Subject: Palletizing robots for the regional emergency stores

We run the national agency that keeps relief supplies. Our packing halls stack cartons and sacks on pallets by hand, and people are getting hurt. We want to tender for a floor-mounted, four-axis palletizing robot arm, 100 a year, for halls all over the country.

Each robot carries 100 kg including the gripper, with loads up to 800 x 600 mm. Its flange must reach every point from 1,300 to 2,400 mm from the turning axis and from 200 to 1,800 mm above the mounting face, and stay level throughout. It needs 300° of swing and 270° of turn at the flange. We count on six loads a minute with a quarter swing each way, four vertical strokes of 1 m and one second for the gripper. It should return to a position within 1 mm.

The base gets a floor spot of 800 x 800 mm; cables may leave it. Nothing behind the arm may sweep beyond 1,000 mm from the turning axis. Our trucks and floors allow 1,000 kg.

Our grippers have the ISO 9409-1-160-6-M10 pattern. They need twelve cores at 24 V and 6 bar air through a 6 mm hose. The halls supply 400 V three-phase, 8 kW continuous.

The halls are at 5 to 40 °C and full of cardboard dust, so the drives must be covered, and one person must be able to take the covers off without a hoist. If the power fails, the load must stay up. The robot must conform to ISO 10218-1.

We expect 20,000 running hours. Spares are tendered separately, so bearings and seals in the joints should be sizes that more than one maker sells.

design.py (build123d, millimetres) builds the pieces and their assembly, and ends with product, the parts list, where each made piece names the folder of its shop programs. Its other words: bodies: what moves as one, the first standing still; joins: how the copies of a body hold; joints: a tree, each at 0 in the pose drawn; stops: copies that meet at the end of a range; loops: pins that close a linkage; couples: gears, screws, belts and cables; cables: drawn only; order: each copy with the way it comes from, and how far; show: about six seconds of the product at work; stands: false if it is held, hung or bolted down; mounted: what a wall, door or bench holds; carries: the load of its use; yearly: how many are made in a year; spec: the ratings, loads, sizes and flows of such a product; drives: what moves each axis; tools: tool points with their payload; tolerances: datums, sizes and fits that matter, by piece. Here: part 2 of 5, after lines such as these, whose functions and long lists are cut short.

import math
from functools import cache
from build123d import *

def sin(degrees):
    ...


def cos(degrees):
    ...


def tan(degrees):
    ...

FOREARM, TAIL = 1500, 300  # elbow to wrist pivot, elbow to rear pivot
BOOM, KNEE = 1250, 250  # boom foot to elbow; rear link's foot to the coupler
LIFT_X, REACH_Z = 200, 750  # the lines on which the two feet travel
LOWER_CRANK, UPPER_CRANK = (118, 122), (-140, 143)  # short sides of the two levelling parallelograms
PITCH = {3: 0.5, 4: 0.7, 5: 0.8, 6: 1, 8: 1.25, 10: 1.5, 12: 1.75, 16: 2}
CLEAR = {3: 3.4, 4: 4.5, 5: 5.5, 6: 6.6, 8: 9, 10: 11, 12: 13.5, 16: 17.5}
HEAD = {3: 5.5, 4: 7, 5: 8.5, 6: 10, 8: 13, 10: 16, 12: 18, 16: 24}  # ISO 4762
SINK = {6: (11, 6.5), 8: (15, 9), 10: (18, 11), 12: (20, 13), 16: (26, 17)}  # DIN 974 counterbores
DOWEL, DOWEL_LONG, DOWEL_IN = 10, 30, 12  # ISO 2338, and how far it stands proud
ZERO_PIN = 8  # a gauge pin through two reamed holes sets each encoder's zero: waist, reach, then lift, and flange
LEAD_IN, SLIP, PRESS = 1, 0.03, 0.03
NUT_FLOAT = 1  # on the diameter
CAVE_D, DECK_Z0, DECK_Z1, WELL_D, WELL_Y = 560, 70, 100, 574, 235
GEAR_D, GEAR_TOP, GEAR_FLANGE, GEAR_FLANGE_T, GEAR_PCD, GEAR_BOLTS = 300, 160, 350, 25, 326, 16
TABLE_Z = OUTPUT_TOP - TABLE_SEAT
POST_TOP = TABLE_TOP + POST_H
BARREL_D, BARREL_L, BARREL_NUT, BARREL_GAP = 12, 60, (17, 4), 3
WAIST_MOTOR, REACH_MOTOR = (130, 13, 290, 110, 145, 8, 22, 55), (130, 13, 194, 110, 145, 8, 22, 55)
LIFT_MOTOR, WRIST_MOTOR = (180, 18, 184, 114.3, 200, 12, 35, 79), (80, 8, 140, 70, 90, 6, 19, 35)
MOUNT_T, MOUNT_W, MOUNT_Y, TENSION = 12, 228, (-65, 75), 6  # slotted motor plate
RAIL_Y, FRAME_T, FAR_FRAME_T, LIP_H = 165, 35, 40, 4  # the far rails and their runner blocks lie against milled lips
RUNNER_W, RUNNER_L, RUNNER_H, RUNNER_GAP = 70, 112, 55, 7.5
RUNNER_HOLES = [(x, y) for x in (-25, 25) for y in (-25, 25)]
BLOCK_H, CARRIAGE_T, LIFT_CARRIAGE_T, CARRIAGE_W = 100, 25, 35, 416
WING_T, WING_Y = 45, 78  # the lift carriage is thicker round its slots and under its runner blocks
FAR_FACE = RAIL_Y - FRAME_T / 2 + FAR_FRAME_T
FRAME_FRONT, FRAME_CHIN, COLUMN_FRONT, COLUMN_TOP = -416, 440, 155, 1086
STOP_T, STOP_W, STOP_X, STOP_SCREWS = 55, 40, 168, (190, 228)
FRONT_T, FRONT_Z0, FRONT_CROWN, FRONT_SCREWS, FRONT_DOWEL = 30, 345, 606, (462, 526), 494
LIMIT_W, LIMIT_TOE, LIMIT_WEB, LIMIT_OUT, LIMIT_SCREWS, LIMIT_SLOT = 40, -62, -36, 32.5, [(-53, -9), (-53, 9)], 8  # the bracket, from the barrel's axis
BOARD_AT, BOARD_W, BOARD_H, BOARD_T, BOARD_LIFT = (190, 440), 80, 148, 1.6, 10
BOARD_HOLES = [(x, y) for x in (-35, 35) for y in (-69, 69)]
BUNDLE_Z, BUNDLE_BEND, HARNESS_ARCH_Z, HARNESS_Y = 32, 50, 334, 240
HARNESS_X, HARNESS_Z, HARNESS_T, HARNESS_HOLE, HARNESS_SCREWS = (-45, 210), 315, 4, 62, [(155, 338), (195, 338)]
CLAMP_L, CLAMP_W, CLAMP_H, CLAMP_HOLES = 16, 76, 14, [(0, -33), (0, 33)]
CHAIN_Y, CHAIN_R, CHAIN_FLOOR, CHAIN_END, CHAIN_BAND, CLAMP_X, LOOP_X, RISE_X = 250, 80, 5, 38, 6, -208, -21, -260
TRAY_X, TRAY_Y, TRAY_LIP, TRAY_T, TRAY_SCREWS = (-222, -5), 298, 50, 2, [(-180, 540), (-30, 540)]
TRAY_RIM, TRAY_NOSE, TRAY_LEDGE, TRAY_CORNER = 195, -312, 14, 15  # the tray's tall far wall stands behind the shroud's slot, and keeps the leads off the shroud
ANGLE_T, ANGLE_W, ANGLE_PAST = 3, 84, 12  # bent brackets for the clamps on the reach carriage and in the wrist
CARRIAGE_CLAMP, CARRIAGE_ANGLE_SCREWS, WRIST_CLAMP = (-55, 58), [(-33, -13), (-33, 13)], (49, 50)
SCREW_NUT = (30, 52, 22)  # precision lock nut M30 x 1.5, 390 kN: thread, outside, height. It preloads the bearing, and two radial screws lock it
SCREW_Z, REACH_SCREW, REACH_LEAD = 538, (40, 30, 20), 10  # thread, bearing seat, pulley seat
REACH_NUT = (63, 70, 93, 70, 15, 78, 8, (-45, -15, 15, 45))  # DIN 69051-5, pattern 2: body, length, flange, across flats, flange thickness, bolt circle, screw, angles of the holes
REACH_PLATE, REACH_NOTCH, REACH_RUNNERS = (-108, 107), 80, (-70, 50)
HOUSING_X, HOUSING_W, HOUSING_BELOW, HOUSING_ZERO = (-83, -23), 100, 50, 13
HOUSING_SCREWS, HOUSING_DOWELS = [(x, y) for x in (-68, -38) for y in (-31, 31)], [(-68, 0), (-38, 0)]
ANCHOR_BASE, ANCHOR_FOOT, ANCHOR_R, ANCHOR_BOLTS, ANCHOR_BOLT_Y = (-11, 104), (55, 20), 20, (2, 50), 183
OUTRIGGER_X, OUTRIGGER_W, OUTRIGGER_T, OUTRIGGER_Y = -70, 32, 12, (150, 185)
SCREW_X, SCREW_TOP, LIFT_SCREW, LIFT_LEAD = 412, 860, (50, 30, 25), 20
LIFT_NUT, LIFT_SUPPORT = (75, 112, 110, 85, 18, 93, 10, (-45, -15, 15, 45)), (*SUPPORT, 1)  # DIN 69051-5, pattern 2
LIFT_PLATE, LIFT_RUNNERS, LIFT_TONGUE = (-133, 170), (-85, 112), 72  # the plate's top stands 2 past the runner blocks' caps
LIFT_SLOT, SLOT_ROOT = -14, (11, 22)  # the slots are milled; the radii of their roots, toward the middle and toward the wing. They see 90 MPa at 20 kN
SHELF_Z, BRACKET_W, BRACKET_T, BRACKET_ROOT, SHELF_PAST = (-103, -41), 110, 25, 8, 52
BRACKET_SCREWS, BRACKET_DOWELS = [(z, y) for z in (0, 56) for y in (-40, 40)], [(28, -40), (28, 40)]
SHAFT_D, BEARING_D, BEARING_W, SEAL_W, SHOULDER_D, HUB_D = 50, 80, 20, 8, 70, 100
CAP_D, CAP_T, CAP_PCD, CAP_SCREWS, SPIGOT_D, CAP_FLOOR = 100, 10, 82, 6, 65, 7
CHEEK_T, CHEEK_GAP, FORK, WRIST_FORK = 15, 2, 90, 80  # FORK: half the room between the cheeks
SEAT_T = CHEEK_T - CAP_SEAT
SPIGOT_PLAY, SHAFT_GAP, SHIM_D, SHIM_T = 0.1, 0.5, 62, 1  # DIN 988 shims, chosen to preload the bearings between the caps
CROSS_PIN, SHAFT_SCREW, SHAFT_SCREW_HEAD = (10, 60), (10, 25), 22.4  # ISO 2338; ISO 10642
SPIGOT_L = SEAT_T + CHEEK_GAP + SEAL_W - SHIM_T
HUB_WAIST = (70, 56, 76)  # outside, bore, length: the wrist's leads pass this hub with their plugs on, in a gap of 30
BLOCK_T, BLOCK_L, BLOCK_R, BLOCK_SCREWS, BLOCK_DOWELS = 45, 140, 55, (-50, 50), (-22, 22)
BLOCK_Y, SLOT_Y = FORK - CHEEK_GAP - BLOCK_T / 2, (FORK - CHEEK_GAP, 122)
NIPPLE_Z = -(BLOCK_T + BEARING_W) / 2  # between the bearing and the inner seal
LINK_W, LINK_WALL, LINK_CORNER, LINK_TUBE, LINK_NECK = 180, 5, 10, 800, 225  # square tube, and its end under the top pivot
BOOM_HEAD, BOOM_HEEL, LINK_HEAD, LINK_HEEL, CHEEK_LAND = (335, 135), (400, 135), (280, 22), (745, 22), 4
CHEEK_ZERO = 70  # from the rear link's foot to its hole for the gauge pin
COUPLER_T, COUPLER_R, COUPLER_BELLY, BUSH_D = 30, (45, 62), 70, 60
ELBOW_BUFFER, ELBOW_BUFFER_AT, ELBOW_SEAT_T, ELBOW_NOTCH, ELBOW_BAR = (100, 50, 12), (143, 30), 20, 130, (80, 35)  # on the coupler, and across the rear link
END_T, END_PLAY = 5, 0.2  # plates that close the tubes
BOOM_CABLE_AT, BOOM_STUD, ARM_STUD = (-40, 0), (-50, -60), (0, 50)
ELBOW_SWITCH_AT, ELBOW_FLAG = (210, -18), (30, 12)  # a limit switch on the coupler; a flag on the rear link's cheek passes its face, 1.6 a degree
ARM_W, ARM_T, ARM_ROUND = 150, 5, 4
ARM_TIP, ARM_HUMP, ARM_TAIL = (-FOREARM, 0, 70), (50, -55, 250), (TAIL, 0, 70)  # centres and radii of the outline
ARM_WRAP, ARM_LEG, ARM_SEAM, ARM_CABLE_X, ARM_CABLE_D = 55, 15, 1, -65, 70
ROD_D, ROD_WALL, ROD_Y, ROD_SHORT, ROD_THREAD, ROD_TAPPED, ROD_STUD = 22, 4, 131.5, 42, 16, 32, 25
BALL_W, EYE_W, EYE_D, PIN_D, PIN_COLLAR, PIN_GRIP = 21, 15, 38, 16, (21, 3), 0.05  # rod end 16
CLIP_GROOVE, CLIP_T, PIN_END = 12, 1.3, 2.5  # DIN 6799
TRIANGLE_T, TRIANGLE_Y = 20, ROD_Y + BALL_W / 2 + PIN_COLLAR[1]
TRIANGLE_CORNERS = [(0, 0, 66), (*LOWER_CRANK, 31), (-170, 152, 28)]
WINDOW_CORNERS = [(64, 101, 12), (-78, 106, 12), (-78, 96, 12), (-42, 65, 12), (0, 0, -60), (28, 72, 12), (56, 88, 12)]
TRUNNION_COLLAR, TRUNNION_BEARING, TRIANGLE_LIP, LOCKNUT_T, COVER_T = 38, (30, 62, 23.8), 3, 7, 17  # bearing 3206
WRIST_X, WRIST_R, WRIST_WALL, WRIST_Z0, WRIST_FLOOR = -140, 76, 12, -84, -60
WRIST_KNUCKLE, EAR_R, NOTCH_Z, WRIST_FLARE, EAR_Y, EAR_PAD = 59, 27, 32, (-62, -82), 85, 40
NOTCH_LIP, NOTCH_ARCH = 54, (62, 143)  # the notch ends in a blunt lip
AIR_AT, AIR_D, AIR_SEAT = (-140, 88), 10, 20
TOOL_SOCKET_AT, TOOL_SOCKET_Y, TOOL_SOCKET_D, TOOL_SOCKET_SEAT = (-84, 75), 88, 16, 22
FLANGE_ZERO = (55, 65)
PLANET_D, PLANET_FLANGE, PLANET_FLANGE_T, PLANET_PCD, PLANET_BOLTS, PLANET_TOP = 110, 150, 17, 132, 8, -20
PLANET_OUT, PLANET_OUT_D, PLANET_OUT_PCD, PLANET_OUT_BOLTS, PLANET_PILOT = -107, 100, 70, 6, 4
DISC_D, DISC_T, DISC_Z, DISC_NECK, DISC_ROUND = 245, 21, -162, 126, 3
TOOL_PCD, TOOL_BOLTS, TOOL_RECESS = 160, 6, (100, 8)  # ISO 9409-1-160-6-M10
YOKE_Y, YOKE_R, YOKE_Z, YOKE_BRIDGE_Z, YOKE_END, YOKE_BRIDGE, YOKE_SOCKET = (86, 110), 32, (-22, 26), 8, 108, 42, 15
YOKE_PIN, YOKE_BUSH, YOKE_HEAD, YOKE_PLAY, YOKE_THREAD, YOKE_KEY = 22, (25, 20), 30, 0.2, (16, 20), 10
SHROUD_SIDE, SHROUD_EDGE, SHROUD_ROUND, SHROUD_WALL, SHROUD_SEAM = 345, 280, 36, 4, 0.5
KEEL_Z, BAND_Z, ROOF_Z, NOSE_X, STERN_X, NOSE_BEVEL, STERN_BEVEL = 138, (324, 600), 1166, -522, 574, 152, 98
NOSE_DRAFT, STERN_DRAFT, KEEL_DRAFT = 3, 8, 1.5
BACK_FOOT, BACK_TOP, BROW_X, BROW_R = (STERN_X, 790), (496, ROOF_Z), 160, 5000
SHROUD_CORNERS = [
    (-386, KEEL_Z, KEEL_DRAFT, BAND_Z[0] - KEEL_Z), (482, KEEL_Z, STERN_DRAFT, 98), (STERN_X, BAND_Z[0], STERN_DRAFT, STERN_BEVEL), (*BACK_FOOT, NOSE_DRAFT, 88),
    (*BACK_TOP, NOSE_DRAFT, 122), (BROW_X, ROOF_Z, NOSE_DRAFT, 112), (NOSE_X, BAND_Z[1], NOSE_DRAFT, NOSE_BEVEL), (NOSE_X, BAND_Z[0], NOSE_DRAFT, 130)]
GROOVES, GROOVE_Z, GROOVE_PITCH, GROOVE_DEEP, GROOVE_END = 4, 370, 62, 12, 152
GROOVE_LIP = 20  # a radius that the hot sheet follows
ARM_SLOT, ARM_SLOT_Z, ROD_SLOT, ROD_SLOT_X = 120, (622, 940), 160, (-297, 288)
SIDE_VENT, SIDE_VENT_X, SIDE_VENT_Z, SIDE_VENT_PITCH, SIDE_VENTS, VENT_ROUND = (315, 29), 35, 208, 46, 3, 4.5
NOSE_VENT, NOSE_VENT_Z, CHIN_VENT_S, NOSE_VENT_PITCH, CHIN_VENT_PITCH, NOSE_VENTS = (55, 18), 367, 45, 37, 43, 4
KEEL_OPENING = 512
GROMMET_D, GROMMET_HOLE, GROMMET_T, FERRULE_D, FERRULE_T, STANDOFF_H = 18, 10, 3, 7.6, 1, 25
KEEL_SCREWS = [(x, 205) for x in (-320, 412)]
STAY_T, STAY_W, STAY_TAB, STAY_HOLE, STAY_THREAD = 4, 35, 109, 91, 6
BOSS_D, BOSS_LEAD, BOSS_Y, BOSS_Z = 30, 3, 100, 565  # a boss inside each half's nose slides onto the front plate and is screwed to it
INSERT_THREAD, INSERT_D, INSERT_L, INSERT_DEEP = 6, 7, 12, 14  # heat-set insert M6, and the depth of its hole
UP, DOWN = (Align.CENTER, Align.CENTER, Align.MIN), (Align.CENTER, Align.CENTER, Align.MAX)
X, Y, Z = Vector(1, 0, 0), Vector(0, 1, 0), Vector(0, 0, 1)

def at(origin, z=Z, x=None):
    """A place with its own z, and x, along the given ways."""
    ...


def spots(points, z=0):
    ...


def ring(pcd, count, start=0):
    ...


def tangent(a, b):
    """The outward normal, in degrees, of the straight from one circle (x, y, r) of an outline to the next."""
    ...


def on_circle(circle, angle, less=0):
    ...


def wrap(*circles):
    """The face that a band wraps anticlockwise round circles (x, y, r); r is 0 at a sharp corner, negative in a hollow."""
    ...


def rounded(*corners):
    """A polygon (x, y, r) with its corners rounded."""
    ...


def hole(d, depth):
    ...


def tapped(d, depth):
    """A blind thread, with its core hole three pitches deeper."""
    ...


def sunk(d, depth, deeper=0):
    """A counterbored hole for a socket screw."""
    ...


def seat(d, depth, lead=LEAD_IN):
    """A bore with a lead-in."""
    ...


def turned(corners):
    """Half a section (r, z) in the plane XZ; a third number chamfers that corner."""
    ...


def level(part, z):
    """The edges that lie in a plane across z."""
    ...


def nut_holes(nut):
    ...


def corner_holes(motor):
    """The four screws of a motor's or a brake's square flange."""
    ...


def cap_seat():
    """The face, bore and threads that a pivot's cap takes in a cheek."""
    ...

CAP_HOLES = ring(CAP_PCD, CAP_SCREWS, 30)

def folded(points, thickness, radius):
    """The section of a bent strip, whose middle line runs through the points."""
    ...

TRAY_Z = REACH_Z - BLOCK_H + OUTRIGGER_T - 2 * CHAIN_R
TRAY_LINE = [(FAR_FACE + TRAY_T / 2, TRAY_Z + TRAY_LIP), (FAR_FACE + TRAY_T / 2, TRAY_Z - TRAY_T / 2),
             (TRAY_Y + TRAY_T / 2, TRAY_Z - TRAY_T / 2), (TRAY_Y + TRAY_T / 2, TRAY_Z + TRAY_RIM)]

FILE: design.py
def make_cable_tray():
    """The energy chain rolls in it as the reach carriage moves; ahead of its floor the leads rise beside the far wall."""
    with BuildPart() as p:
        extrude(Plane.YZ.offset(TRAY_NOSE) * folded(TRAY_LINE, TRAY_T, TRAY_T), TRAY_X[1] - TRAY_NOSE, dir=X)
        with Locations((TRAY_X[0], TRAY_Y - TRAY_LEDGE, TRAY_Z)):
            Box(TRAY_X[0] - TRAY_NOSE, TRAY_Y, 2 * TRAY_RIM, align=(Align.MAX, Align.MAX, Align.CENTER), mode=Mode.SUBTRACT)
        chamfer(ShapeList(level(p.part, TRAY_Z + TRAY_RIM)).filter_by(Axis.Y), TRAY_CORNER)
        with Locations(*(at((x, FAR_FACE + TRAY_T, z), Y) for x, z in TRAY_SCREWS)):
            hole(CLEAR[6], TRAY_T)
        with Locations((CLAMP_X, CHAIN_Y, TRAY_Z)), Locations(CLAMP_HOLES):
            hole(CLEAR[4], TRAY_T)
    return p.part


HARNESS_LINE = [(FAR_FACE + HARNESS_T / 2, HARNESS_Z + 38), (FAR_FACE + HARNESS_T / 2, HARNESS_Z + HARNESS_T / 2), (HARNESS_Y - HARNESS_X[0], HARNESS_Z + HARNESS_T / 2)]


def make_harness_bracket():
    """On the far frame; it holds the grommet in which the harness's twist ends."""
    with BuildPart() as p:
        extrude(Plane.YZ.offset(HARNESS_X[0]) * folded(HARNESS_LINE, HARNESS_T, HARNESS_T), HARNESS_X[1] - HARNESS_X[0], dir=X)
        with Locations(*(at((x, FAR_FACE + HARNESS_T, z), Y) for x, z in HARNESS_SCREWS)):
            hole(CLEAR[6], HARNESS_T)
        with Locations((0, HARNESS_Y, HARNESS_Z + HARNESS_T)):
            hole(HARNESS_HOLE, HARNESS_T)
    return p.part


def angle_line(toe, clamp):
    """The middle line of a clamp's bracket: its foot from the toe, then up behind the clamp (x, z)."""
    x = clamp[0] + math.copysign(ANGLE_T / 2, toe - clamp[0])
    return [(toe, ANGLE_T / 2), (x, ANGLE_T / 2), (x, clamp[1] + ANGLE_PAST)]


WRIST_ANGLE_SCREWS = [(x, y) for x, y in corner_holes(WRIST_MOTOR) if x > 0]
WRIST_ANGLE_NOTCH, NOTCH_UP = [(24, 30), (32, 22)], 20  # round the motor's body, and on through the bend
CARRIAGE_ANGLE, WRIST_ANGLE = angle_line(CARRIAGE_ANGLE_SCREWS[0][0] + ANGLE_PAST, CARRIAGE_CLAMP), angle_line(WRIST_ANGLE_NOTCH[0][0], WRIST_CLAMP)


def clamp_bracket(line, screw, holes, notch=()):
    x, top = line[-1]
    with BuildPart() as p:
        extrude(Plane.XZ * folded(line, ANGLE_T, ANGLE_T), ANGLE_W / 2, both=True)
        with Locations(*spots(holes, ANGLE_T)):
            hole(CLEAR[screw], ANGLE_T)
        with Locations(at((x + ANGLE_T / 2, 0, top - ANGLE_PAST), X, Z)), Locations(CLAMP_HOLES):
            hole(CLEAR[4], ANGLE_T)
        if notch:
            with BuildSketch():
                side = [*notch, (x + ANGLE_T, notch[-1][1])]
                Polygon(*[(u, -v) for u, v in side], *side[::-1], align=None)
            extrude(amount=NOTCH_UP, mode=Mode.SUBTRACT)
    return p.part


LIMIT_LINE = [(LIMIT_TOE, ANGLE_T / 2), (LIMIT_WEB, ANGLE_T / 2), (LIMIT_WEB, LIMIT_OUT + ANGLE_T / 2), (ANGLE_PAST + 1, LIMIT_OUT + ANGLE_T / 2)]


def make_switch_bracket():
    """Holds a limit switch's barrel between two nuts; its slots set the place where the switch trips."""
    with BuildPart() as p:
        extrude(Plane.XZ * folded(LIMIT_LINE, ANGLE_T, ANGLE_T), LIMIT_W / 2, both=True)
        with Locations((0, 0, LIMIT_OUT + ANGLE_T)):
            hole(BARREL_D + 0.5, ANGLE_T)
        with BuildSketch():
            with Locations(LIMIT_SCREWS):
                SlotCenterToCenter(LIMIT_SLOT, CLEAR[5], rotation=90)
        extrude(amount=ANGLE_T, mode=Mode.SUBTRACT)
    return p.part


def make_carriage_bracket():
    return clamp_bracket(CARRIAGE_ANGLE, 5, CARRIAGE_ANGLE_SCREWS)


def make_wrist_bracket():
    """Under the motor's two rear screws; its clamp keeps the leads' pull off the plugs."""
    return clamp_bracket(WRIST_ANGLE, WRIST_MOTOR[5], WRIST_ANGLE_SCREWS, WRIST_ANGLE_NOTCH)


# ================================================================ Carriages

def runner_screws(centres):
    return [(c + x, way * RAIL_Y + y) for way in (-1, 1) for c in centres for x, y in RUNNER_HOLES]


def block_holes(places):
    return [(x, way * BLOCK_Y) for way in (-1, 1) for x in places]


def runner_lip(ends, way):
    """Under a carriage's edge; the far runner blocks lie against it."""
    with Locations((sum(ends) / 2, way * (CARRIAGE_W / 2 + RAIL_Y + RUNNER_W / 2) / 2)):
        Box(ends[1] - ends[0], CARRIAGE_W / 2 - RAIL_Y - RUNNER_W / 2, LIP_H, align=DOWN)


OUTRIGGER_SCREWS = [(OUTRIGGER_X, y) for y in OUTRIGGER_Y]


def reach_outline():
    (front, rear), half = REACH_PLATE, CARRIAGE_W / 2
    return rounded((front, -half, 6), (rear, -half, 6), (rear, -SLOT_Y[1], 6), (REACH_NOTCH, -SLOT_Y[1], 12), (REACH_NOTCH, SLOT_Y[1], 12),
                   (rear, SLOT_Y[1], 6), (rear, half, 0), (front, half, 0))


def make_reach_carriage():
    """x from the boom's foot; the underside lies on the runner blocks."""
    with BuildPart() as p:
        extrude(reach_outline(), CARRIAGE_T)
        runner_lip(REACH_PLATE, 1)
        with Locations((0, 0, CARRIAGE_T)):
            with Locations(runner_screws(REACH_RUNNERS)):
                sunk(8, CARRIAGE_T)
            with Locations(HOUSING_SCREWS):
                sunk(10, CARRIAGE_T)
            with Locations(block_holes(BLOCK_DOWELS), HOUSING_DOWELS, [(x, -TRIANGLE_Y - TRIANGLE_T / 2) for x in ANCHOR_BOLTS]):
                seat(DOWEL, CARRIAGE_T, 0.5)
            with Locations([(x, -ANCHOR_BOLT_Y) for x in ANCHOR_BOLTS]):
                hole(12, CARRIAGE_T)
            with Locations(OUTRIGGER_SCREWS, CARRIAGE_ANGLE_SCREWS):
                tapped(5, 12)
        with Locations(at((0, 0, 0), -Z)), Locations(block_holes(BLOCK_SCREWS)):
            sunk(12, CARRIAGE_T)
    return p.part


def lift_outline(stock=0):
    """With so much stock in the slots."""
    (low, high), half, a, b, root = LIFT_PLATE, CARRIAGE_W / 2, SLOT_Y[0] + stock, SLOT_Y[1] - stock, LIFT_SLOT + stock
    side = [(low, half, 0), (high, half, 0), (high, b, 0), (root, b, SLOT_ROOT[1] - stock), (root, a, SLOT_ROOT[0] - stock), (LIFT_TONGUE, a, 0)]
    return rounded(*side, *[(x, -y, r) for x, y, r in side[::-1]])


def make_lift_carriage():
    """x upward from the rear link's foot; the link's cheeks swing through the two slots, and the nut's bracket lies between the thick wings."""
    with BuildPart() as p:
        extrude(lift_outline(), WING_T)
        with Locations((0, 0, LIFT_CARRIAGE_T)):
            Box(CARRIAGE_W, 2 * WING_Y, WING_T, align=UP, mode=Mode.SUBTRACT)
        runner_lip(LIFT_PLATE, -1)
        with Locations(*spots(runner_screws(LIFT_RUNNERS), WING_T)):
            sunk(8, WING_T, WING_T - CARRIAGE_T)
        with Locations((0, 0, LIFT_CARRIAGE_T)):
            with Locations(block_holes(BLOCK_SCREWS)):
                sunk(12, LIFT_CARRIAGE_T, LIFT_CARRIAGE_T - CARRIAGE_T)
            with Locations(block_holes(BLOCK_DOWELS), BRACKET_DOWELS):
                seat(DOWEL, LIFT_CARRIAGE_T, 0.5)
            with Locations(BRACKET_SCREWS):
                hole(12, LIFT_CARRIAGE_T)
    return p.part


def make_pivot_block():
    """Carries one bearing of a link's foot shaft between two seals, with a grease nipple."""
    with BuildPart() as p:
        extrude(wrap((-BLOCK_L / 2, -BLOCK_H, 0), (BLOCK_L / 2, -BLOCK_H, 0), (0, 0, BLOCK_R)), -BLOCK_T)
        seat(BEARING_D - PRESS, SEAL_W + BEARING_W)
        with Locations(at((0, 0, -BLOCK_T), -Z)):
            seat(SHOULDER_D, BLOCK_T)
        with Locations(at((0, BLOCK_R, NIPPLE_Z), Y)):
            hole(6, 8)
            hole(6 - PITCH[6], BLOCK_R)
        with Locations(at((0, -BLOCK_H, -BLOCK_T / 2), -Y)):
            with Locations([(x, 0) for x in BLOCK_SCREWS]):
                tapped(12, 22)
            with Locations([(x, 0) for x in BLOCK_DOWELS]):
                seat(DOWEL, DOWEL_IN + 3, 0.5)
    return p.part


HOUSING_TOP, HOUSING_L = REACH_Z - BLOCK_H - CARRIAGE_T - SCREW_Z, HOUSING_X[1] - HOUSING_X[0]


def make_nut_housing():
    """Hangs under the reach carriage; the nut's flange lies on z = 0."""
    with BuildPart() as p:
        extrude(rounded((-HOUSING_W / 2, -HOUSING_BELOW, 12), (HOUSING_W / 2, -HOUSING_BELOW, 12), (HOUSING_W / 2, HOUSING_TOP, 0), (-HOUSING_W / 2, HOUSING_TOP, 0)), -HOUSING_L)
        seat(REACH_NUT[0] + NUT_FLOAT, HOUSING_L, 0.5)
        with Locations(nut_holes(REACH_NUT)):
            tapped(8, 18)
        with Locations(at((HOUSING_W / 2, 0, -HOUSING_ZERO), X)):
            seat(ZERO_PIN, 12, 0.5)
        with Locations(*(at((y, HOUSING_TOP, HOUSING_X[0] - x), Y) for x, y in HOUSING_SCREWS)):
            tapped(10, 20)
        with Locations(*(at((y, HOUSING_TOP, HOUSING_X[0] - x), Y) for x, y in HOUSING_DOWELS)):
            seat(DOWEL, DOWEL_IN + 3, 0.5)
    return p.part


BRACKET_AXIS = SCREW_X - LIFT_X - BLOCK_H - LIFT_CARRIAGE_T


def make_nut_bracket():
    """On the lift carriage's back; the nut's flange bears down on its shelf."""
    (low, high), end = SHELF_Z, BRACKET_AXIS + SHELF_PAST
    with BuildPart() as p:
        extrude(Plane.XZ * rounded((0, low, 0), (end, low, 8), (end, high, 0), (BRACKET_T, high, BRACKET_ROOT), (BRACKET_T, LIFT_TONGUE, 0), (0, LIFT_TONGUE, 0)), BRACKET_W / 2, both=True)
        with Locations((BRACKET_AXIS, 0, high)):
            seat(LIFT_NUT[0] + NUT_FLOAT, high - low, 0.5)
            with Locations(nut_holes(LIFT_NUT)):
                tapped(LIFT_NUT[6], 20)
        with Locations(*(at((BRACKET_T, y, z), X) for z, y in BRACKET_SCREWS)):
            hole(CLEAR[12], BRACKET_T)
        with Locations(*(at((BRACKET_T, y, z), X) for z, y in BRACKET_DOWELS)):
            seat(DOWEL, BRACKET_T, 0.5)
    return p.part


def make_rod_anchor():
    """Stands on the reach carriage and holds the lower rod's pin; x and y from the boom's foot."""
    (x0, x1), (wide, high) = ANCHOR_BASE, ANCHOR_FOOT
    with BuildPart() as p:
        extrude(wrap((x0, -BLOCK_H, 0), (x1, -BLOCK_H, 0), (x1, high - BLOCK_H, 0), (*LOWER_CRANK, ANCHOR_R), (x0, high - BLOCK_H, 0)), TRIANGLE_T)
        with Locations((x0, -BLOCK_H)):
            Box(x1 - x0, high, wide, align=Align.MIN)
        with Locations(at((*LOWER_CRANK, 0), -Z)):
            seat(PIN_D, TRIANGLE_T, 0.5)
        with Locations(*(at((x, -BLOCK_H, ANCHOR_BOLT_Y - TRIANGLE_Y), -Y) for x in ANCHOR_BOLTS)):
            hole(CLEAR[12], high)
        with Locations(*(at((x, -BLOCK_H, TRIANGLE_T / 2), -Y) for x in ANCHOR_BOLTS)):
            seat(DOWEL, DOWEL_IN + 3, 0.5)
    return p.part


def make_outrigger():
    """Reaches from the reach carriage over the tray, and carries the energy chain's moving end."""
    y0, y1 = OUTRIGGER_Y[0] - 12, CHAIN_Y + CLAMP_W / 2 + 2
    with BuildPart() as p:
        with BuildSketch():
            with Locations((OUTRIGGER_X, y0)):
                RectangleRounded(OUTRIGGER_W, y1 - y0, 4, align=(Align.CENTER, Align.MIN))
        extrude(amount=OUTRIGGER_T)
        with Locations(*spots(OUTRIGGER_SCREWS, OUTRIGGER_T)):
            hole(CLEAR[5], OUTRIGGER_T)
        with Locations((OUTRIGGER_X, CHAIN_Y, OUTRIGGER_T)), Locations(CLAMP_HOLES):
            hole(4, OUTRIGGER_T)
    return p.part


# ================================================================ Pivots and links

def hub(fork, waist=None):
    """Welded through the inner part of a pivot, and bored for its bearings afterwards."""
    end, r = fork - CHEEK_GAP, (BEARING_D - PRESS) / 2
    shoulder = end - SEAL_W - BEARING_W
    half = [(SHOULDER_D / 2, shoulder), (r, shoulder), (r, end, LEAD_IN), (HUB_D / 2, end, LEAD_IN)]
    if waist:
        d, bore, length = waist
        half = [(bore / 2, shoulder - 4), (SHOULDER_D / 2, shoulder - 4), *half, (HUB_D / 2, length / 2), (d / 2, length / 2)]
    with BuildPart() as p:
        revolve(turned(half + [(r, -z, *c) for r, z, *c in half[::-1]]), Axis.Z)
    return p.part


def make_pivot_hub():
    return hub(FORK)


def make_wrist_hub():
    return hub(WRIST_FORK, HUB_WAIST)


def shaft(fork):
    far, r = fork + SEAT_T, (SHAFT_D - 0.02) / 2
    near = SHAFT_GAP + CAP_FLOOR - CAP_T - far
    with BuildPart() as p:
        revolve(turned([(0, near), (r, near, 1.5), (r, far, 1.5), (0, far)]), Axis.Z)
        with Locations((0, 0, far)):
            tapped(SHAFT_SCREW[0], 20)
        with Locations(at((0, SHAFT_D, -fork - SEAT_T / 2), Y)):
            hole(CROSS_PIN[0], 2 * SHAFT_D)
    return p.part


def make_pivot_shaft():
    return shaft(FORK)


def make_wrist_shaft():
    return shaft(WRIST_FORK)


def cap(outside, floor=CAP_T - CAP_FLOOR):
    """The spigot centres in the cheek, holds the shaft, runs in the seal and preloads the bearing's cone through a shim."""
    spigot = (SPIGOT_D - SPIGOT_PLAY) / 2
    with BuildPart() as p:
        revolve(turned([(0, floor), (SHAFT_D / 2, floor), (SHAFT_D / 2, -SPIGOT_L, LEAD_IN), (spigot, -SPIGOT_L, LEAD_IN), (spigot, 0),
                        (CAP_D / 2, 0), (CAP_D / 2, CAP_T, 1.5), *outside]), Axis.Z)
        with Locations(*spots(CAP_HOLES, CAP_T)):
            sunk(6, CAP_T)
    return p.part


def pinned_cap(outside):
    """The cheek's bore keeps the cross pin in."""
    with BuildPart() as p:
        add(cap(outside))
        with Locations(at((0, SPIGOT_D, -SEAT_T / 2), Y)):
            hole(CROSS_PIN[0], 2 * SPIGOT_D)
    return p.part


def make_pivot_cap():
    return pinned_cap([(0, CAP_T)])


def make_end_cap():
    """The far cap; its floor bears on the shaft's end."""
    d = CLEAR[SHAFT_SCREW[0]]
    with BuildPart() as p:
        add(cap([(0, CAP_T)], 0))
        with Locations((0, 0, CAP_T)):
            seat(d, CAP_T, (SHAFT_SCREW_HEAD - d) / 2)
    return p.part


TRUNNION_Z = TRIANGLE_Y + TRIANGLE_LIP - FORK - SEAT_T
TRUNNION_END = TRUNNION_Z + TRUNNION_BEARING[2] + LOCKNUT_T + 1


def make_elbow_trunnion():
    """The elbow's near cap, with a journal for the triangle and a thread M30 x 1.5 for its lock nut."""
    r, neck = TRUNNION_BEARING[0] / 2, TRUNNION_Z + TRUNNION_BEARING[2] - 2.5
    return pinned_cap([(TRUNNION_COLLAR / 2, CAP_T), (TRUNNION_COLLAR / 2, TRUNNION_Z), (r, TRUNNION_Z), (r, neck), (r - 1.2, neck), (r - 1.2, neck + 3),
                       (r, neck + 3), (r, TRUNNION_END, 1), (0, TRUNNION_END)])


def make_link_tube():
    with BuildPart() as p:
        with BuildSketch():
            RectangleRounded(LINK_W, LINK_W, LINK_CORNER)
            RectangleRounded(LINK_W - 2 * LINK_WALL, LINK_W - 2 * LINK_WALL, LINK_CORNER - LINK_WALL, mode=Mode.SUBTRACT)
        extrude(amount=LINK_TUBE)
    return p.part


def make_link_end_plate():
    """Welded flush into the tube's end."""
    wide = LINK_W - 2 * (LINK_WALL + END_PLAY)
    with BuildPart() as p:
        with BuildSketch():
            RectangleRounded(wide, wide, LINK_CORNER - LINK_WALL)
        extrude(amount=END_T)
    return p.part


def make_boom_end_plate():
    """With a hole for the harness's grommet, and a thread for an earth stud."""
    with BuildPart() as p:
        add(make_link_end_plate())
        with Locations((*BOOM_CABLE_AT, END_T)):
            hole(ARM_CABLE_D, END_T)
        with Locations((*BOOM_STUD, END_T)):
            hole(8, END_T)
    return p.part

def make_elbow_stop():
    """A bar welded between the rear link's cheeks; the coupler's buffer meets it before the links can meet."""
    with BuildPart() as p:
        Box(ELBOW_BAR[0], 2 * FORK, ELBOW_BAR[1], align=UP)
    return p.part


def make_elbow_flag():
    """Welded inside the rear link's near cheek; its edge y = 0 trips the elbow's switch."""
    wide, thick = ELBOW_FLAG
    with BuildPart() as p:
        Box(wide, wide, thick, align=(Align.CENTER, Align.MIN, Align.MAX))
    return p.part


def make_buffer_seat():
    """Welded into the coupler's notch, under the whole of the elbow's buffer."""
    with BuildPart() as p:
        Cylinder(ELBOW_BUFFER[0] / 2, ELBOW_SEAT_T, align=UP)
        with Locations((0, 0, ELBOW_SEAT_T)):
            hole(ELBOW_BUFFER[2], ELBOW_SEAT_T)
    return p.part


def cheek_outline(length):
    return wrap((0, 0, LINK_W / 2), (length, -LINK_W / 2, 0), (length, LINK_W / 2, 0))


def cheek(size, pivots=(0,)):
    """Welded to the tube's side; it tapers off toward the tube's middle."""
    length, taper = size
    with BuildPart() as p:
        extrude(cheek_outline(length), CHEEK_T)
        with BuildSketch(Plane.XZ):
            Polygon((length - taper, CHEEK_T), (length, CHEEK_LAND), (length, CHEEK_T), align=None)
        extrude(amount=LINK_W, both=True, mode=Mode.SUBTRACT)
        with Locations(*((x, 0, CHEEK_T) for x in pivots)):
            cap_seat()
    return p.part


def make_boom_head_cheek():
    return cheek(BOOM_HEAD)


def make_boom_foot_cheek():
    return cheek(BOOM_HEEL)


def make_link_head_cheek():
    return cheek(LINK_HEAD)


def make_link_foot_cheek():
    with BuildPart() as p:
        add(cheek(LINK_HEEL, (0, KNEE)))
        with Locations((CHEEK_ZERO, 0, CHEEK_T)):
            seat(ZERO_PIN, CHEEK_T, 0.5)
    return p.part


def make_coupler():
    """The seat of the elbow's buffer lies in a notch in its upper edge; the elbow's switch stands on its near face."""
    x, y = ELBOW_BUFFER_AT
    with BuildPart() as p:
        with BuildSketch():
            add(wrap((0, 0, COUPLER_R[0]), (x, 0, COUPLER_BELLY), (TAIL, 0, COUPLER_R[1]), (x, 0, COUPLER_BELLY)))
            with Locations((x, y - ELBOW_SEAT_T)):
                RectangleRounded(ELBOW_NOTCH, ELBOW_NOTCH, 12, align=(Align.CENTER, Align.MIN), mode=Mode.SUBTRACT)
        extrude(amount=COUPLER_T)
        with Locations((*ELBOW_SWITCH_AT, COUPLER_T)), Locations(LIMIT_SCREWS):
            tapped(5, 8)
        with Locations((0, 0, COUPLER_T)):
            seat(BUSH_D - PRESS, COUPLER_T)
        with Locations((TAIL, 0, COUPLER_T)):
            seat(HUB_D + 0.2, COUPLER_T)
    return p.part


def forearm_side(outer):
    """The edge of its outer face, which lies at this z, is rounded."""
    with BuildPart() as p:
        with BuildSketch():
            add(wrap(ARM_TIP, ARM_TAIL, ARM_HUMP))
            with Locations((-FOREARM, 0), (0, 0), (TAIL, 0)):
                Circle(HUB_D / 2 + 0.2, mode=Mode.SUBTRACT)
        extrude(amount=ARM_T)
        fillet(p.faces().filter_by_position(Axis.Z, outer - 0.1, outer + 0.1)[0].outer_wire().edges(), ARM_ROUND)
    return p.part


def make_forearm_side():
    return forearm_side(ARM_T)


def make_far_forearm_side():
    return forearm_side(0)


ARM_BELLY, ARM_RUMP, ARM_BACK = (tangent(a, b) % 360 for a, b in ((ARM_TIP, ARM_TAIL), (ARM_TAIL, ARM_HUMP), (ARM_HUMP, ARM_TIP)))


def strip(start, arcs, end):
    """The section of a strip that follows the forearm's outline: a straight from start, arcs (circle, from, to), a straight to end."""
    sides = []
    for less in (0, ARM_T):
        points, edges = [Vector(start) - Vector(cos(arcs[0][1]), sin(arcs[0][1])) * less], []
        for circle, a, b in arcs:
            arc = [Vector(on_circle(circle, angle, less)) for angle in (a, (a + b) / 2, b)]
            edges += [Edge.make_line(points[-1], arc[0]), Edge.make_three_point_arc(*arc)]
            points.append(arc[2])
        last = Vector(end) - Vector(cos(arcs[-1][2]), sin(arcs[-1][2])) * less
        sides.append(([*edges, Edge.make_line(points[-1], last)], points[0], last))
    return Face(Wire([*sides[0][0], *sides[1][0], *(Edge.make_line(sides[0][k], sides[1][k]) for k in (1, 2))]))


def beside(circle, angle, run):
    """The point that lies so far along the outline's straight from where it touches a circle."""
    x, y = on_circle(circle, angle)
    return x - run * sin(angle), y + run * cos(angle)


TOP_STRIP = (beside(ARM_TAIL, ARM_BELLY, -ARM_LEG), [(ARM_TAIL, ARM_BELLY - 360, ARM_RUMP), (ARM_HUMP, ARM_RUMP, ARM_BACK)], beside(ARM_TIP, ARM_BACK, -ARM_LEG))
BOTTOM_STRIP = (beside(ARM_TIP, ARM_BELLY - ARM_WRAP, -ARM_LEG), [(ARM_TIP, ARM_BELLY - ARM_WRAP, ARM_BELLY)], beside(ARM_TAIL, ARM_BELLY, -ARM_LEG - ARM_SEAM))


def make_forearm_top():
    with BuildPart() as p:
        extrude(strip(*TOP_STRIP), ARM_W / 2 - ARM_T, both=True)
    return p.part


def make_forearm_bottom():
    with BuildPart() as p:
        extrude(strip(*BOTTOM_STRIP), ARM_W / 2 - ARM_T, both=True)
        with Locations(at((ARM_CABLE_X, -ARM_TIP[2], 0), -Y)):
            hole(ARM_CABLE_D, ARM_T)
        with Locations(at((ARM_STUD[0], -ARM_TIP[2], ARM_STUD[1]), -Y)):
            hole(8, ARM_T)
    return p.part


# ================================================================ Levelling and wrist

def make_triangle():
    with BuildPart() as p:
        with BuildSketch():
            add(wrap(*TRIANGLE_CORNERS))
            add(wrap(*WINDOW_CORNERS), mode=Mode.SUBTRACT)
        extrude(amount=TRIANGLE_T)
        with Locations((0, 0, TRIANGLE_T)):
            seat(TRUNNION_BEARING[1] - PRESS, TRIANGLE_T - TRIANGLE_LIP, 0.5)
            hole(TRUNNION_BEARING[1] - 6, TRIANGLE_T)
            with Locations(CAP_HOLES):
                hole(6, TRIANGLE_T)
        with Locations(*(at((*c, 0), -Z) for c in (LOWER_CRANK, UPPER_CRANK))):
            seat(PIN_D, TRIANGLE_T, 0.5)
    return p.part


def make_triangle_cover():
    """Clamps the bearing's outer ring, and hides its lock nut."""
    r, step = TRUNNION_BEARING[1] / 2, TRUNNION_BEARING[2] + TRIANGLE_LIP - TRIANGLE_T
    with BuildPart() as p:
        revolve(turned([(0, COVER_T - 1.5), (r - 3, COVER_T - 1.5), (r - 3, step), (r + 0.05, step), (r + 0.05, 0, 0.5), (CAP_D / 2, 0), (CAP_D / 2, COVER_T, 1.5), (0, COVER_T)]), Axis.Z)
        with Locations(*spots(CAP_HOLES, COVER_T)):
            sunk(6, COVER_T)
    return p.part


PIN_GROOVE = PIN_COLLAR[1] + BALL_W + 0.05


def make_rod_pin():
    """Pressed into the triangle or the anchor up to its collar; an E-clip holds the rod end."""
    (collar, high), r, tight, groove = PIN_COLLAR, (PIN_D - 0.02) / 2, (PIN_D + PIN_GRIP) / 2, PIN_GROOVE + CLIP_T + 0.05
    with BuildPart() as p:
        revolve(turned([(0, -TRIANGLE_T), (tight, -TRIANGLE_T, 0.5), (tight, 0), (collar / 2, 0), (collar / 2, high), (r, high), (r, PIN_GROOVE),
                        (CLIP_GROOVE / 2, PIN_GROOVE), (CLIP_GROOVE / 2, groove), (r, groove), (r, groove + PIN_END, 0.5), (0, groove + PIN_END)]), Axis.Z)
    return p.part


def rod(length):
    with BuildPart() as p:
        Cylinder(ROD_D / 2, length, align=UP)
        with Locations((0, 0, length)):
            hole(ROD_D - 2 * ROD_WALL, length)
        with Locations(at((0, 0, length)), at((0, 0, 0), -Z)):
            hole(ROD_THREAD, ROD_TAPPED)
    return p.part


LOWER_ROD, UPPER_ROD = BOOM - 2 * ROD_SHORT, FOREARM - YOKE_END - ROD_SHORT


def make_lower_rod():
    return rod(LOWER_ROD)


def make_upper_rod():
    return rod(UPPER_ROD)


def wrist_plan(r, flare, y):
    """A round front that flares out to two flat cheeks."""
    return wrap((WRIST_X, 0, r), (flare, 60 - y, 60), (120, -y, 0), (120, y, 0), (flare, y - 60, 60))


def wrist_side(grow=0):
    """The side view, with draft to both sides of the middle plane."""
    front, low = WRIST_X - WRIST_R - 10, WRIST_Z0 - 4
    side = wrap((front, low, grow), (WRIST_X + WRIST_R - 12, low + 20, 20 + grow), (0, 0, WRIST_KNUCKLE + grow), (*UPPER_CRANK, EAR_R + grow), (front, NOTCH_Z - 15, grow))
    with BuildPart() as p:
        for way in (-1, 1):
            extrude(Plane.XZ * side, way * 110, taper=1)
    return p.part


def wrist_room():
    """What the core leaves free: the motor's well, and the gap between the cheeks."""
    with BuildPart() as p:
        extrude(Pos(0, 0, WRIST_FLOOR) * wrist_plan(WRIST_R - WRIST_WALL, WRIST_FLARE[1], WRIST_FORK), 300)
        with BuildSketch(Plane.XY.offset(WRIST_FLOOR)):
            with Locations((WRIST_X + WRIST_R, 0)):
                Rectangle(120 - WRIST_X - WRIST_R, 2 * WRIST_FORK, align=(Align.MIN, Align.CENTER))
        extrude(amount=-100)
        with BuildSketch(Plane.YZ.offset(WRIST_X)):
            with Locations((0, NOTCH_LIP + NOTCH_ARCH[1])):
                Ellipse(*NOTCH_ARCH)
        extrude(amount=-WRIST_R - 10)
    return p.part


def wrist_body(stock=0):
    with BuildPart() as p:
        extrude(wrist_plan(WRIST_R, WRIST_FLARE[0], WRIST_FORK + CHEEK_T), 200, both=True)
        add(wrist_side(), mode=Mode.INTERSECT)
        for way in (-1, 1):
            with Locations(at((UPPER_CRANK[0], way * (EAR_Y + stock), UPPER_CRANK[1]), Y * way)):
                Cone(EAR_PAD / 2 + (16 + stock) * tan(5), EAR_PAD / 2 - stock * tan(5), 16 + 2 * stock, align=DOWN)
            if stock:
                with Locations(at((0, way * (WRIST_FORK + CHEEK_T), 0), Y * way)):
                    Cone(CAP_D / 2 + 3, CAP_D / 2 + 2, stock, align=UP)
    return p.part


def make_wrist_housing():
    with BuildPart() as p:
        add(wrist_body())
        add(wrist_room(), mode=Mode.SUBTRACT)
        split(bisect_by=Plane.XY.offset(WRIST_Z0))
        with Locations(at((WRIST_X, 0, WRIST_Z0), -Z)):
            seat(PLANET_D + 0.05, WRIST_FLOOR - WRIST_Z0)
            with Locations(ring(PLANET_PCD, PLANET_BOLTS, 22.5)):
                tapped(6, 15)
        with Locations(at((WRIST_X + FLANGE_ZERO[0], FLANGE_ZERO[1], WRIST_Z0), -Z)):
            seat(ZERO_PIN, 12, 0.5)
        for way in (-1, 1):
            with Locations(at((0, way * (WRIST_FORK + CHEEK_T), 0), Y * way)):
                cap_seat()
            with Locations(at((UPPER_CRANK[0], way * EAR_Y, UPPER_CRANK[1]), Y * way)):
                hole(YOKE_THREAD[0], 30)
        with Locations(at((AIR_AT[0], EAR_Y, AIR_AT[1]), Y)):
            hole(AIR_D, 30)
            hole(AIR_SEAT, EAR_Y - WRIST_R + 1)
        with Locations(at((TOOL_SOCKET_AT[0], TOOL_SOCKET_Y + 10, TOOL_SOCKET_AT[1]), Y)):
            hole(TOOL_SOCKET_D, 30)
            hole(TOOL_SOCKET_SEAT, 10)
    return p.part


def yoke_bridge():
    """The plan of the arch that carries the rod's pull over to the far ear; it clears the ear with the forearm 20 degrees up."""
    inner, outer = YOKE_Y
    return rounded((30, outer - 2, 0), (30, inner + 4, 0), (53, inner + 8, 6), (YOKE_END - YOKE_BRIDGE, inner - 5, 20), (YOKE_END - YOKE_BRIDGE, -inner - 14, 0),
                   (YOKE_END, -inner - 14, 0), (YOKE_END, outer - 6, 62))


def yoke_casting():
    (inner, outer), (low, high) = YOKE_Y, YOKE_Z
    with BuildPart() as p:
        extrude(Pos(0, 0, low) * rounded((0, -inner - 1, 0), (0, 1 - outer, 0), (28, 1 - outer, 20), (78, -ROD_Y - YOKE_SOCKET, 20), (YOKE_END, -ROD_Y - YOKE_SOCKET, 4),
                                         (YOKE_END, -inner - 14, 0), (55, -inner - 14, 20), (24, -inner - 1, 20)), high - low)
        extrude(Pos(0, 0, low) * rounded((0, inner + 4, 0), (42, inner + 4, 0), (42, outer - 5, 0), (30, outer - 2, 0), (0, outer - 2, 0)), high - low)
        extrude(Pos(0, 0, YOKE_BRIDGE_Z) * yoke_bridge(), high - YOKE_BRIDGE_Z)
        for way in (-1, 1):
            with BuildPart() as boss:
                with Locations(at((0, way * outer, 0), Y * way)):
                    Cylinder(YOKE_R, outer - inner, align=DOWN)
                fillet(boss.edges().filter_by(GeomType.CIRCLE), 0.9)
    return p.part


def make_yoke():
    (inner, outer), (bush, long) = YOKE_Y, YOKE_BUSH
    with BuildPart() as p:
        add(yoke_casting())
        with Locations(*(at((0, way * outer, 0), Y * way) for way in (-1, 1))):
            hole(bush, outer - inner)
            hole(YOKE_HEAD + 1, outer - inner - long)
        with Locations(at((YOKE_END, -ROD_Y, 0), X)):
            tapped(ROD_THREAD, ROD_STUD + 3)
    return p.part


YOKE_SHOULDER, YOKE_PIN_TOP = YOKE_Y[0] + YOKE_BUSH[1] + YOKE_PLAY - EAR_Y, YOKE_Y[1] - EAR_Y


def make_yoke_pin():
    """A shoulder screw whose head lies flush in the yoke."""
    (d, long), r = YOKE_THREAD, (YOKE_PIN - SLIP) / 2
    with BuildPart() as p:
        revolve(turned([(0, -long), (d / 2, -long, 1.5), (d / 2, -4), (d / 2 - 1.5, -4), (d / 2 - 1.5, 0), (r, 0, 0.3), (r, YOKE_SHOULDER),
                        (YOKE_HEAD / 2, YOKE_SHOULDER), (YOKE_HEAD / 2, YOKE_PIN_TOP, 0.5), (0, YOKE_PIN_TOP)]), Axis.Z)
        with Locations((0, 0, YOKE_PIN_TOP)):
            hole(YOKE_KEY, 9)
        with BuildSketch(Plane.XY.offset(YOKE_PIN_TOP)):
            RegularPolygon(YOKE_KEY / 2 + 0.025, 6, major_radius=False)
        extrude(amount=-6, mode=Mode.SUBTRACT)
    return p.part


DISC_TOP = PLANET_OUT + PLANET_PILOT - DISC_Z


def make_tool_flange():
    (recess, deep), pilot = TOOL_RECESS, (PLANET_OUT_D + SLIP) / 2
    with BuildPart() as p:
        revolve(turned([(0, deep), (recess / 2, deep), (recess / 2, 0, LEAD_IN), (DISC_D / 2, 0, DISC_ROUND), (DISC_D / 2, DISC_T, DISC_ROUND), (DISC_NECK / 2, DISC_T),
                        (DISC_NECK / 2, DISC_TOP, LEAD_IN), (pilot, DISC_TOP, 0.5), (pilot, DISC_TOP - PLANET_PILOT), (0, DISC_TOP - PLANET_PILOT)]), Axis.Z)
        with Locations(at((0, 0, deep), -Z)), Locations(ring(PLANET_OUT_PCD, PLANET_OUT_BOLTS)):
            hole(CLEAR[8], DISC_TOP)
            hole(SINK[8][0], 25)
        with Locations(at((0, 0, 0), -Z)):
            with Locations(ring(TOOL_PCD, TOOL_BOLTS, 30)):
                tapped(10, 12)
            with Locations((TOOL_PCD / 2, 0)):
                seat(DOWEL, 12, 0.5)
        with Locations(at((*FLANGE_ZERO, 0), -Z)):
            seat(ZERO_PIN, DISC_T, 0.5)
    return p.part


# ================================================================ Shroud

def shroud_facets():
    """The near half with sharp edges, one edge radius inside its skin."""
    with BuildPart() as p:
        with Locations((0, SHROUD_ROUND - SHROUD_SIDE, 0)):
            Box(4 * STERN_X, SHROUD_SIDE, 2 * ROOF_Z, align=(Align.CENTER, Align.MIN, Align.MIN))
        for (x, z, draft, bevel), (x1, z1, *_) in zip(SHROUD_CORNERS, SHROUD_CORNERS[1:] + SHROUD_CORNERS[:1]):
            start, way = Vector(x, -SHROUD_EDGE, z), Vector(x1 - x, 0, z1 - z)
            out = Y.cross(way).normalized()
            for slope in (tan(draft), bevel / (SHROUD_SIDE - SHROUD_EDGE)):
                if x == BROW_X:
                    centre = start + way / 2 - out * math.sqrt(BROW_R**2 - way.length**2 / 4)
                    r, long = BROW_R - SHROUD_ROUND * math.hypot(1, slope), SHROUD_SIDE
                    with Locations(at(centre, Y, -out)):
                        Cone(r - long * slope, r + long * slope, 2 * long, mode=Mode.INTERSECT)
                else:
                    normal = (out - Y * slope).normalized()
                    split(bisect_by=Plane(start - normal * SHROUD_ROUND, z_dir=-normal))
    return p.part.solid()


def groove():
    """One groove, from the nose round the flank to the stern, as it lies one lip radius inside the skin."""
    run, r = SHROUD_EDGE - GROOVE_END - GROOVE_DEEP, GROOVE_DEEP + GROOVE_LIP
    with BuildPart() as p:
        with BuildLine(mode=Mode.PRIVATE) as skin:
            FilletPolyline((NOSE_X - run * tan(NOSE_DRAFT), run - SHROUD_EDGE), (NOSE_X, -SHROUD_EDGE), (NOSE_X + NOSE_BEVEL, -SHROUD_SIDE), (STERN_X - STERN_BEVEL, -SHROUD_SIDE),
                           (STERN_X, -SHROUD_EDGE), (STERN_X + run * tan(STERN_DRAFT), run - SHROUD_EDGE), radius=SHROUD_ROUND)
        path = skin.wire()
        ends = [Plane(path @ t, x_dir=Z.cross(path % t) * (1 if (path @ 0).X > 0 else -1), z_dir=(path % t) * (2 * t - 1)) for t in (0, 1)]
        with BuildSketch(ends[0]):
            Circle(r)
        sweep(path=path)
        for end in ends:
            add(Solid.make_sphere(r, end, angle1=0))
    return p.part.solid()


@cache
def shroud_core():
    """The near half with its grooves, one lip radius inside the skin."""
    cutter = groove()
    body = shroud_facets().offset_3d([], SHROUD_ROUND - GROOVE_LIP)
    return body.cut(*(Pos(0, 0, GROOVE_Z + k * GROOVE_PITCH) * cutter for k in range(GROOVES))).solid()


@cache
def shroud_body(inset, rim):
    """The near half as a solid, so far inside the skin, out to y = rim."""
    return shroud_core().offset_3d([], GROOVE_LIP - inset).split(Plane.XZ.offset(-rim)).solid()


CHIN = Vector(SHROUD_CORNERS[0][0] - NOSE_X, 0, KEEL_Z - BAND_Z[0]).normalized()
NOSE_VENT_PLACES = [*(at((NOSE_X - 10, 0, NOSE_VENT_Z + k * NOSE_VENT_PITCH), -Y, Z) for k in range(NOSE_VENTS)),
                    *(at(Vector(NOSE_X, 0, BAND_Z[0]) + CHIN * (CHIN_VENT_S + k * CHIN_VENT_PITCH) + CHIN.cross(-Y) * 10, -Y, CHIN) for k in range(NOSE_VENTS))]
BACK_WAY = Vector(BACK_TOP[0] - BACK_FOOT[0], 0, BACK_TOP[1] - BACK_FOOT[1]).normalized()
BACK_OUT = Y.cross(BACK_WAY)
STAY_Z = COLUMN_TOP + STOP_T
STAY_PAD = (Vector(BACK_FOOT[0], 0, BACK_FOOT[1]) + BACK_WAY * ((STAY_Z - STAY_HOLE - BACK_FOOT[1]) / BACK_WAY.Z)
            + BACK_OUT * ((SHROUD_EDGE - RAIL_Y) * tan(NOSE_DRAFT) - SHROUD_WALL - GROMMET_T))
GROMMET_H = SHROUD_WALL + 2 * GROMMET_T


def grommet_places(way):
    """Where one half hangs: under the turntable, and on the column's stay."""
    return [*(at((x, way * y, TABLE_Z - STANDOFF_H), -Z) for x, y in KEEL_SCREWS), at(STAY_PAD + Y * way * RAIL_Y, BACK_OUT)]


def arm_slot():
    """Seen from the side: all that lies above the slot's two ends."""
    return rounded((NOSE_X - 100, ARM_SLOT_Z[0], 0), (NOSE_X + 100, ARM_SLOT_Z[0], 0), (STERN_X - 100, ARM_SLOT_Z[1], 0), (STERN_X + 100, ARM_SLOT_Z[1], 0),
                   (STERN_X + 100, ROOF_Z + 100, 0), (NOSE_X - 100, ROOF_Z + 100, 0))


@cache
def shroud_half():
    """The near half's wall, with the openings that both halves have."""
    outside, inside = (shroud_body(inset, -SHROUD_SEAM).faces().sort_by(Axis.Y) for inset in (0, SHROUD_WALL))
    rim = Face(outside[-1].outer_wire(), [inside[-1].outer_wire()])
    with BuildPart(mode=Mode.PRIVATE) as openings:
        extrude(Plane.XZ * arm_slot(), ARM_SLOT, dir=-Y)
        with BuildSketch(Plane.XZ.offset(SHROUD_EDGE)):
            with Locations(*((SIDE_VENT_X, SIDE_VENT_Z + k * SIDE_VENT_PITCH) for k in range(SIDE_VENTS))):
                RectangleRounded(*SIDE_VENT, VENT_ROUND)
        extrude(amount=SHROUD_SIDE - SHROUD_EDGE + 5)
        with Locations(*NOSE_VENT_PLACES):
            Box(NOSE_VENT[1], 30, NOSE_VENT[0], align=UP)
        with Locations((0, 0, KEEL_Z)):
            Cylinder(KEEL_OPENING / 2, 30)
        with Locations(*grommet_places(-1)):
            Cylinder(GROMMET_HOLE / 2, GROMMET_H + 4, align=UP)
    return Solid(Shell([*outside[:-1], *inside[:-1], rim])).fix().cut(*openings.solids())


def make_near_shroud():
    """Its slot is wider where the lower rod comes through."""
    with BuildPart() as p:
        add(shroud_half(), clean=False)
        with Locations((ROD_SLOT_X[0], -ROD_SLOT, BAND_Z[1])):
            Box(ROD_SLOT_X[1] - ROD_SLOT_X[0], ROD_SLOT, ROOF_Z, align=Align.MIN, mode=Mode.SUBTRACT)
    return p.part


def make_far_shroud():
    with BuildPart() as p:
        add(shroud_half().mirror(Plane.XZ), clean=False)
    return p.part


STAY_CORNER = STAY_PAD - BACK_OUT * STAY_T / 2 + BACK_WAY * ((STAY_Z + STAY_T / 2 - (STAY_PAD - BACK_OUT * STAY_T / 2).Z) / BACK_WAY.Z)
STAY_LINE = [(STOP_X, STAY_Z + STAY_T / 2), *((p.X, p.Z) for p in (STAY_CORNER, STAY_CORNER - BACK_WAY * STAY_TAB))]


def make_shroud_stay():
    """From the column's top to the shroud's back; its tab is tapped, and the mount's ferrule bears on it."""
    with BuildPart() as p:
        extrude(Plane.XZ * folded(STAY_LINE, STAY_T, STAY_T), STAY_W / 2, both=True)
        with Locations(*((x, 0, STAY_Z + STAY_T) for x in STOP_SCREWS)):
            hole(CLEAR[16], STAY_T)
        with Locations(at(STAY_PAD, BACK_OUT)):
            hole(STAY_THREAD, STAY_T)
    return p.part


BOSS_L = FRAME_FRONT - FRONT_T - NOSE_X + (SHROUD_EDGE - BOSS_Y) * tan(NOSE_DRAFT) - SHROUD_WALL / cos(NOSE_DRAFT)


def make_shroud_boss():
    """The insert in its square end bears on the front plate. Its slanted end is glued to the nose's wall with methacrylate
    as the half is first fitted, and from then on it comes off with the half."""
    with BuildPart() as p:
        Cylinder(BOSS_D / 2, BOSS_L + BOSS_D, align=DOWN)
        chamfer(p.edges().sort_by(Axis.Z)[-1], BOSS_LEAD)
        split(bisect_by=Plane((0, 0, -BOSS_L), z_dir=Z.rotate(Axis.Y, -NOSE_DRAFT)))
        hole(INSERT_D, INSERT_DEEP)
    return p.part


def make_switch_board():
    with BuildPart() as p:
        with BuildSketch():
            Rectangle(BOARD_W, BOARD_H)
            with Locations(BOARD_HOLES):
                Circle(1.6, mode=Mode.SUBTRACT)
        extrude(amount=BOARD_T)
    return p.part


# ================================================================ Bought parts

def socket_screw(d, length):
    """ISO 4762."""
    tip = min(0.6, 0.12 * d)
    with BuildPart() as p:
        revolve(turned([(0, -length), (d / 2, -length, tip), (d / 2, 0), (HEAD[d] / 2, 0), (HEAD[d] / 2, d, 0.08 * d), (0, d)]), Axis.Z)
        with BuildSketch(Plane.XY.offset(d)):
            RegularPolygon({3: 2.5, 4: 3, 5: 4, 6: 5, 8: 6, 10: 8, 12: 10, 16: 14}[d] / 2, 6, major_radius=False)
        extrude(amount=-0.55 * d, mode=Mode.SUBTRACT)
    return p.part


def make_shaft_screw():
    """ISO 10642."""
    (d, length), head = SHAFT_SCREW, SHAFT_SCREW_HEAD
    with BuildPart() as p:
        revolve(turned([(0, -length), (d / 2, -length, 1), (d / 2, (d - head) / 2), (head / 2, 0), (0, 0)]), Axis.Z)
        with BuildSketch():
            RegularPolygon(3, 6, major_radius=False)
        extrude(amount=-3.5, mode=Mode.SUBTRACT)
    return p.part


def sleeve(bore, d, length, lead=0):
    with BuildPart() as p:
        revolve(turned([(bore / 2, 0), *((d / 2, z, lead) if lead else (d / 2, z) for z in (0, length)), (bore / 2, length)]), Axis.Z)
    return p.part


def hex_nut(d, flats, high):
    with BuildPart() as p:
        with BuildSketch():
            RegularPolygon(flats / 2, 6, major_radius=False)
            Circle(d / 2, mode=Mode.SUBTRACT)
        extrude(amount=high)
    return p.part


def make_set_screw():
    with BuildPart() as p:
        revolve(turned([(0, -8), (3, -8, 0.6), (3, 0), (0, 0)]), Axis.Z)
        with BuildSketch():
            RegularPolygon(1.5, 6, major_radius=False)
        extrude(amount=-3.5, mode=Mode.SUBTRACT)
    return p.part


def make_e_clip():
    """DIN 6799; its mouth faces +x."""
    with BuildPart() as p:
        with BuildSketch():
            Circle(11.5)
            Circle(CLIP_GROOVE / 2, mode=Mode.SUBTRACT)
            Polygon((0, -5.2), (3, -5.2), (13, -5), (13, 5), (3, 5.2), (0, 5.2), align=None, mode=Mode.SUBTRACT)
        extrude(amount=CLIP_T)
    return p.part


def lock_nut(d, outside):
    """DIN 981, with four slots for the spanner."""
    with BuildPart() as p:
        revolve(turned([(d / 2, 0), (outside / 2, 0), (outside / 2, LOCKNUT_T, 2), (d / 2, LOCKNUT_T)]), Axis.Z)
        with PolarLocations(outside / 2, 4):
            Box(4, 5, 3 * LOCKNUT_T, mode=Mode.SUBTRACT)
    return p.part


def make_screw_nut():
    """With four holes for the spanner, and two locking screws that press threaded pads into the shaft's thread."""
    d, outside, high = SCREW_NUT
    with BuildPart() as p:
        revolve(turned([(d / 2, 0), (outside / 2, 0, 1), (outside / 2, high, 1), (d / 2, high)]), Axis.Z)
        with Locations(*(at((x, y, high - 6), (x, y, 0), Z) for x, y in ring(outside, 4, 45))):
            hole(5, 6)
        with BuildSketch(*(Plane(at((x, y, high - 6), (x, y, 0), Z)) for x, y in ring(outside, 2))):
            RegularPolygon(2, 6, major_radius=False)
        extrude(amount=-4, mode=Mode.SUBTRACT)
    return p.part


def race(r, z0, z1, way, gap=0.1):
    """The side of a ring that faces its partner, with the row of balls as a rib."""
    middle, rib, r = (z0 + z1) / 2, min((z1 - z0) / 5, 9), r + way * gap / 2
    return [(r, z0), (r, middle - rib), (r + rib / 2, middle), (r, middle + rib), (r, z1)]


def inner_ring(bore, d, width):
    with BuildPart() as p:
        revolve(turned([(bore / 2, width, 0.6), (bore / 2, 0, 0.6), *race((2 * bore + d) / 6, 0, width, -1)]), Axis.Z)
    return p.part


def outer_ring(bore, d, width):
    with BuildPart() as p:
        revolve(turned([(d / 2, width, 0.5), (d / 2, 0, 0.5), *race((2 * bore + d) / 6, 0, width, 1)]), Axis.Z)
    return p.part


def make_bearing_cone():
    """32010; its wide end lies on z = 0."""
    with BuildPart() as p:
        revolve(turned([(SHAFT_D / 2, 0), (36.5, 0), (36.5, -4), (32.5, 1 - BEARING_W), (SHAFT_D / 2, 1 - BEARING_W)]), Axis.Z)
    return p.part


def make_bearing_cup():
    with BuildPart() as p:
        revolve(turned([(36.55, -4), (BEARING_D / 2, -4), (BEARING_D / 2, -BEARING_W, 0.5), (32.55, -BEARING_W), (32.55, 1 - BEARING_W)]), Axis.Z)
    return p.part


def lip_seal(bore, d):
    lip, r = bore / 2, d / 2
    with BuildPart() as p:
        revolve(turned([(lip, 0), (r, 0), (r, 1 - SEAL_W), (r - 2, 1 - SEAL_W), (r - 2, -2), (lip + 2, -2), (lip + 2, -5), (lip, -5)]), Axis.Z)
    return p.part


def make_grease_nipple():
    """DIN 71412 A."""
    with BuildPart() as p:
        revolve(turned([(0, -5.5), (3, -5.5, 0.6), (3, 3), (2.2, 5), (2.2, 6.5), (3.25, 8), (2, 10.5), (0, 10.5)]), Axis.Z)
        with BuildSketch():
            RegularPolygon(3.5, 6, major_radius=False)
        extrude(amount=3)
    return p.part


GEAR_SEAT, WAIST_PULLEY_Z = DECK_Z1 + GEAR_FLANGE_T, POST_TOP + MOUNT_T - WAIST_MOTOR[7]
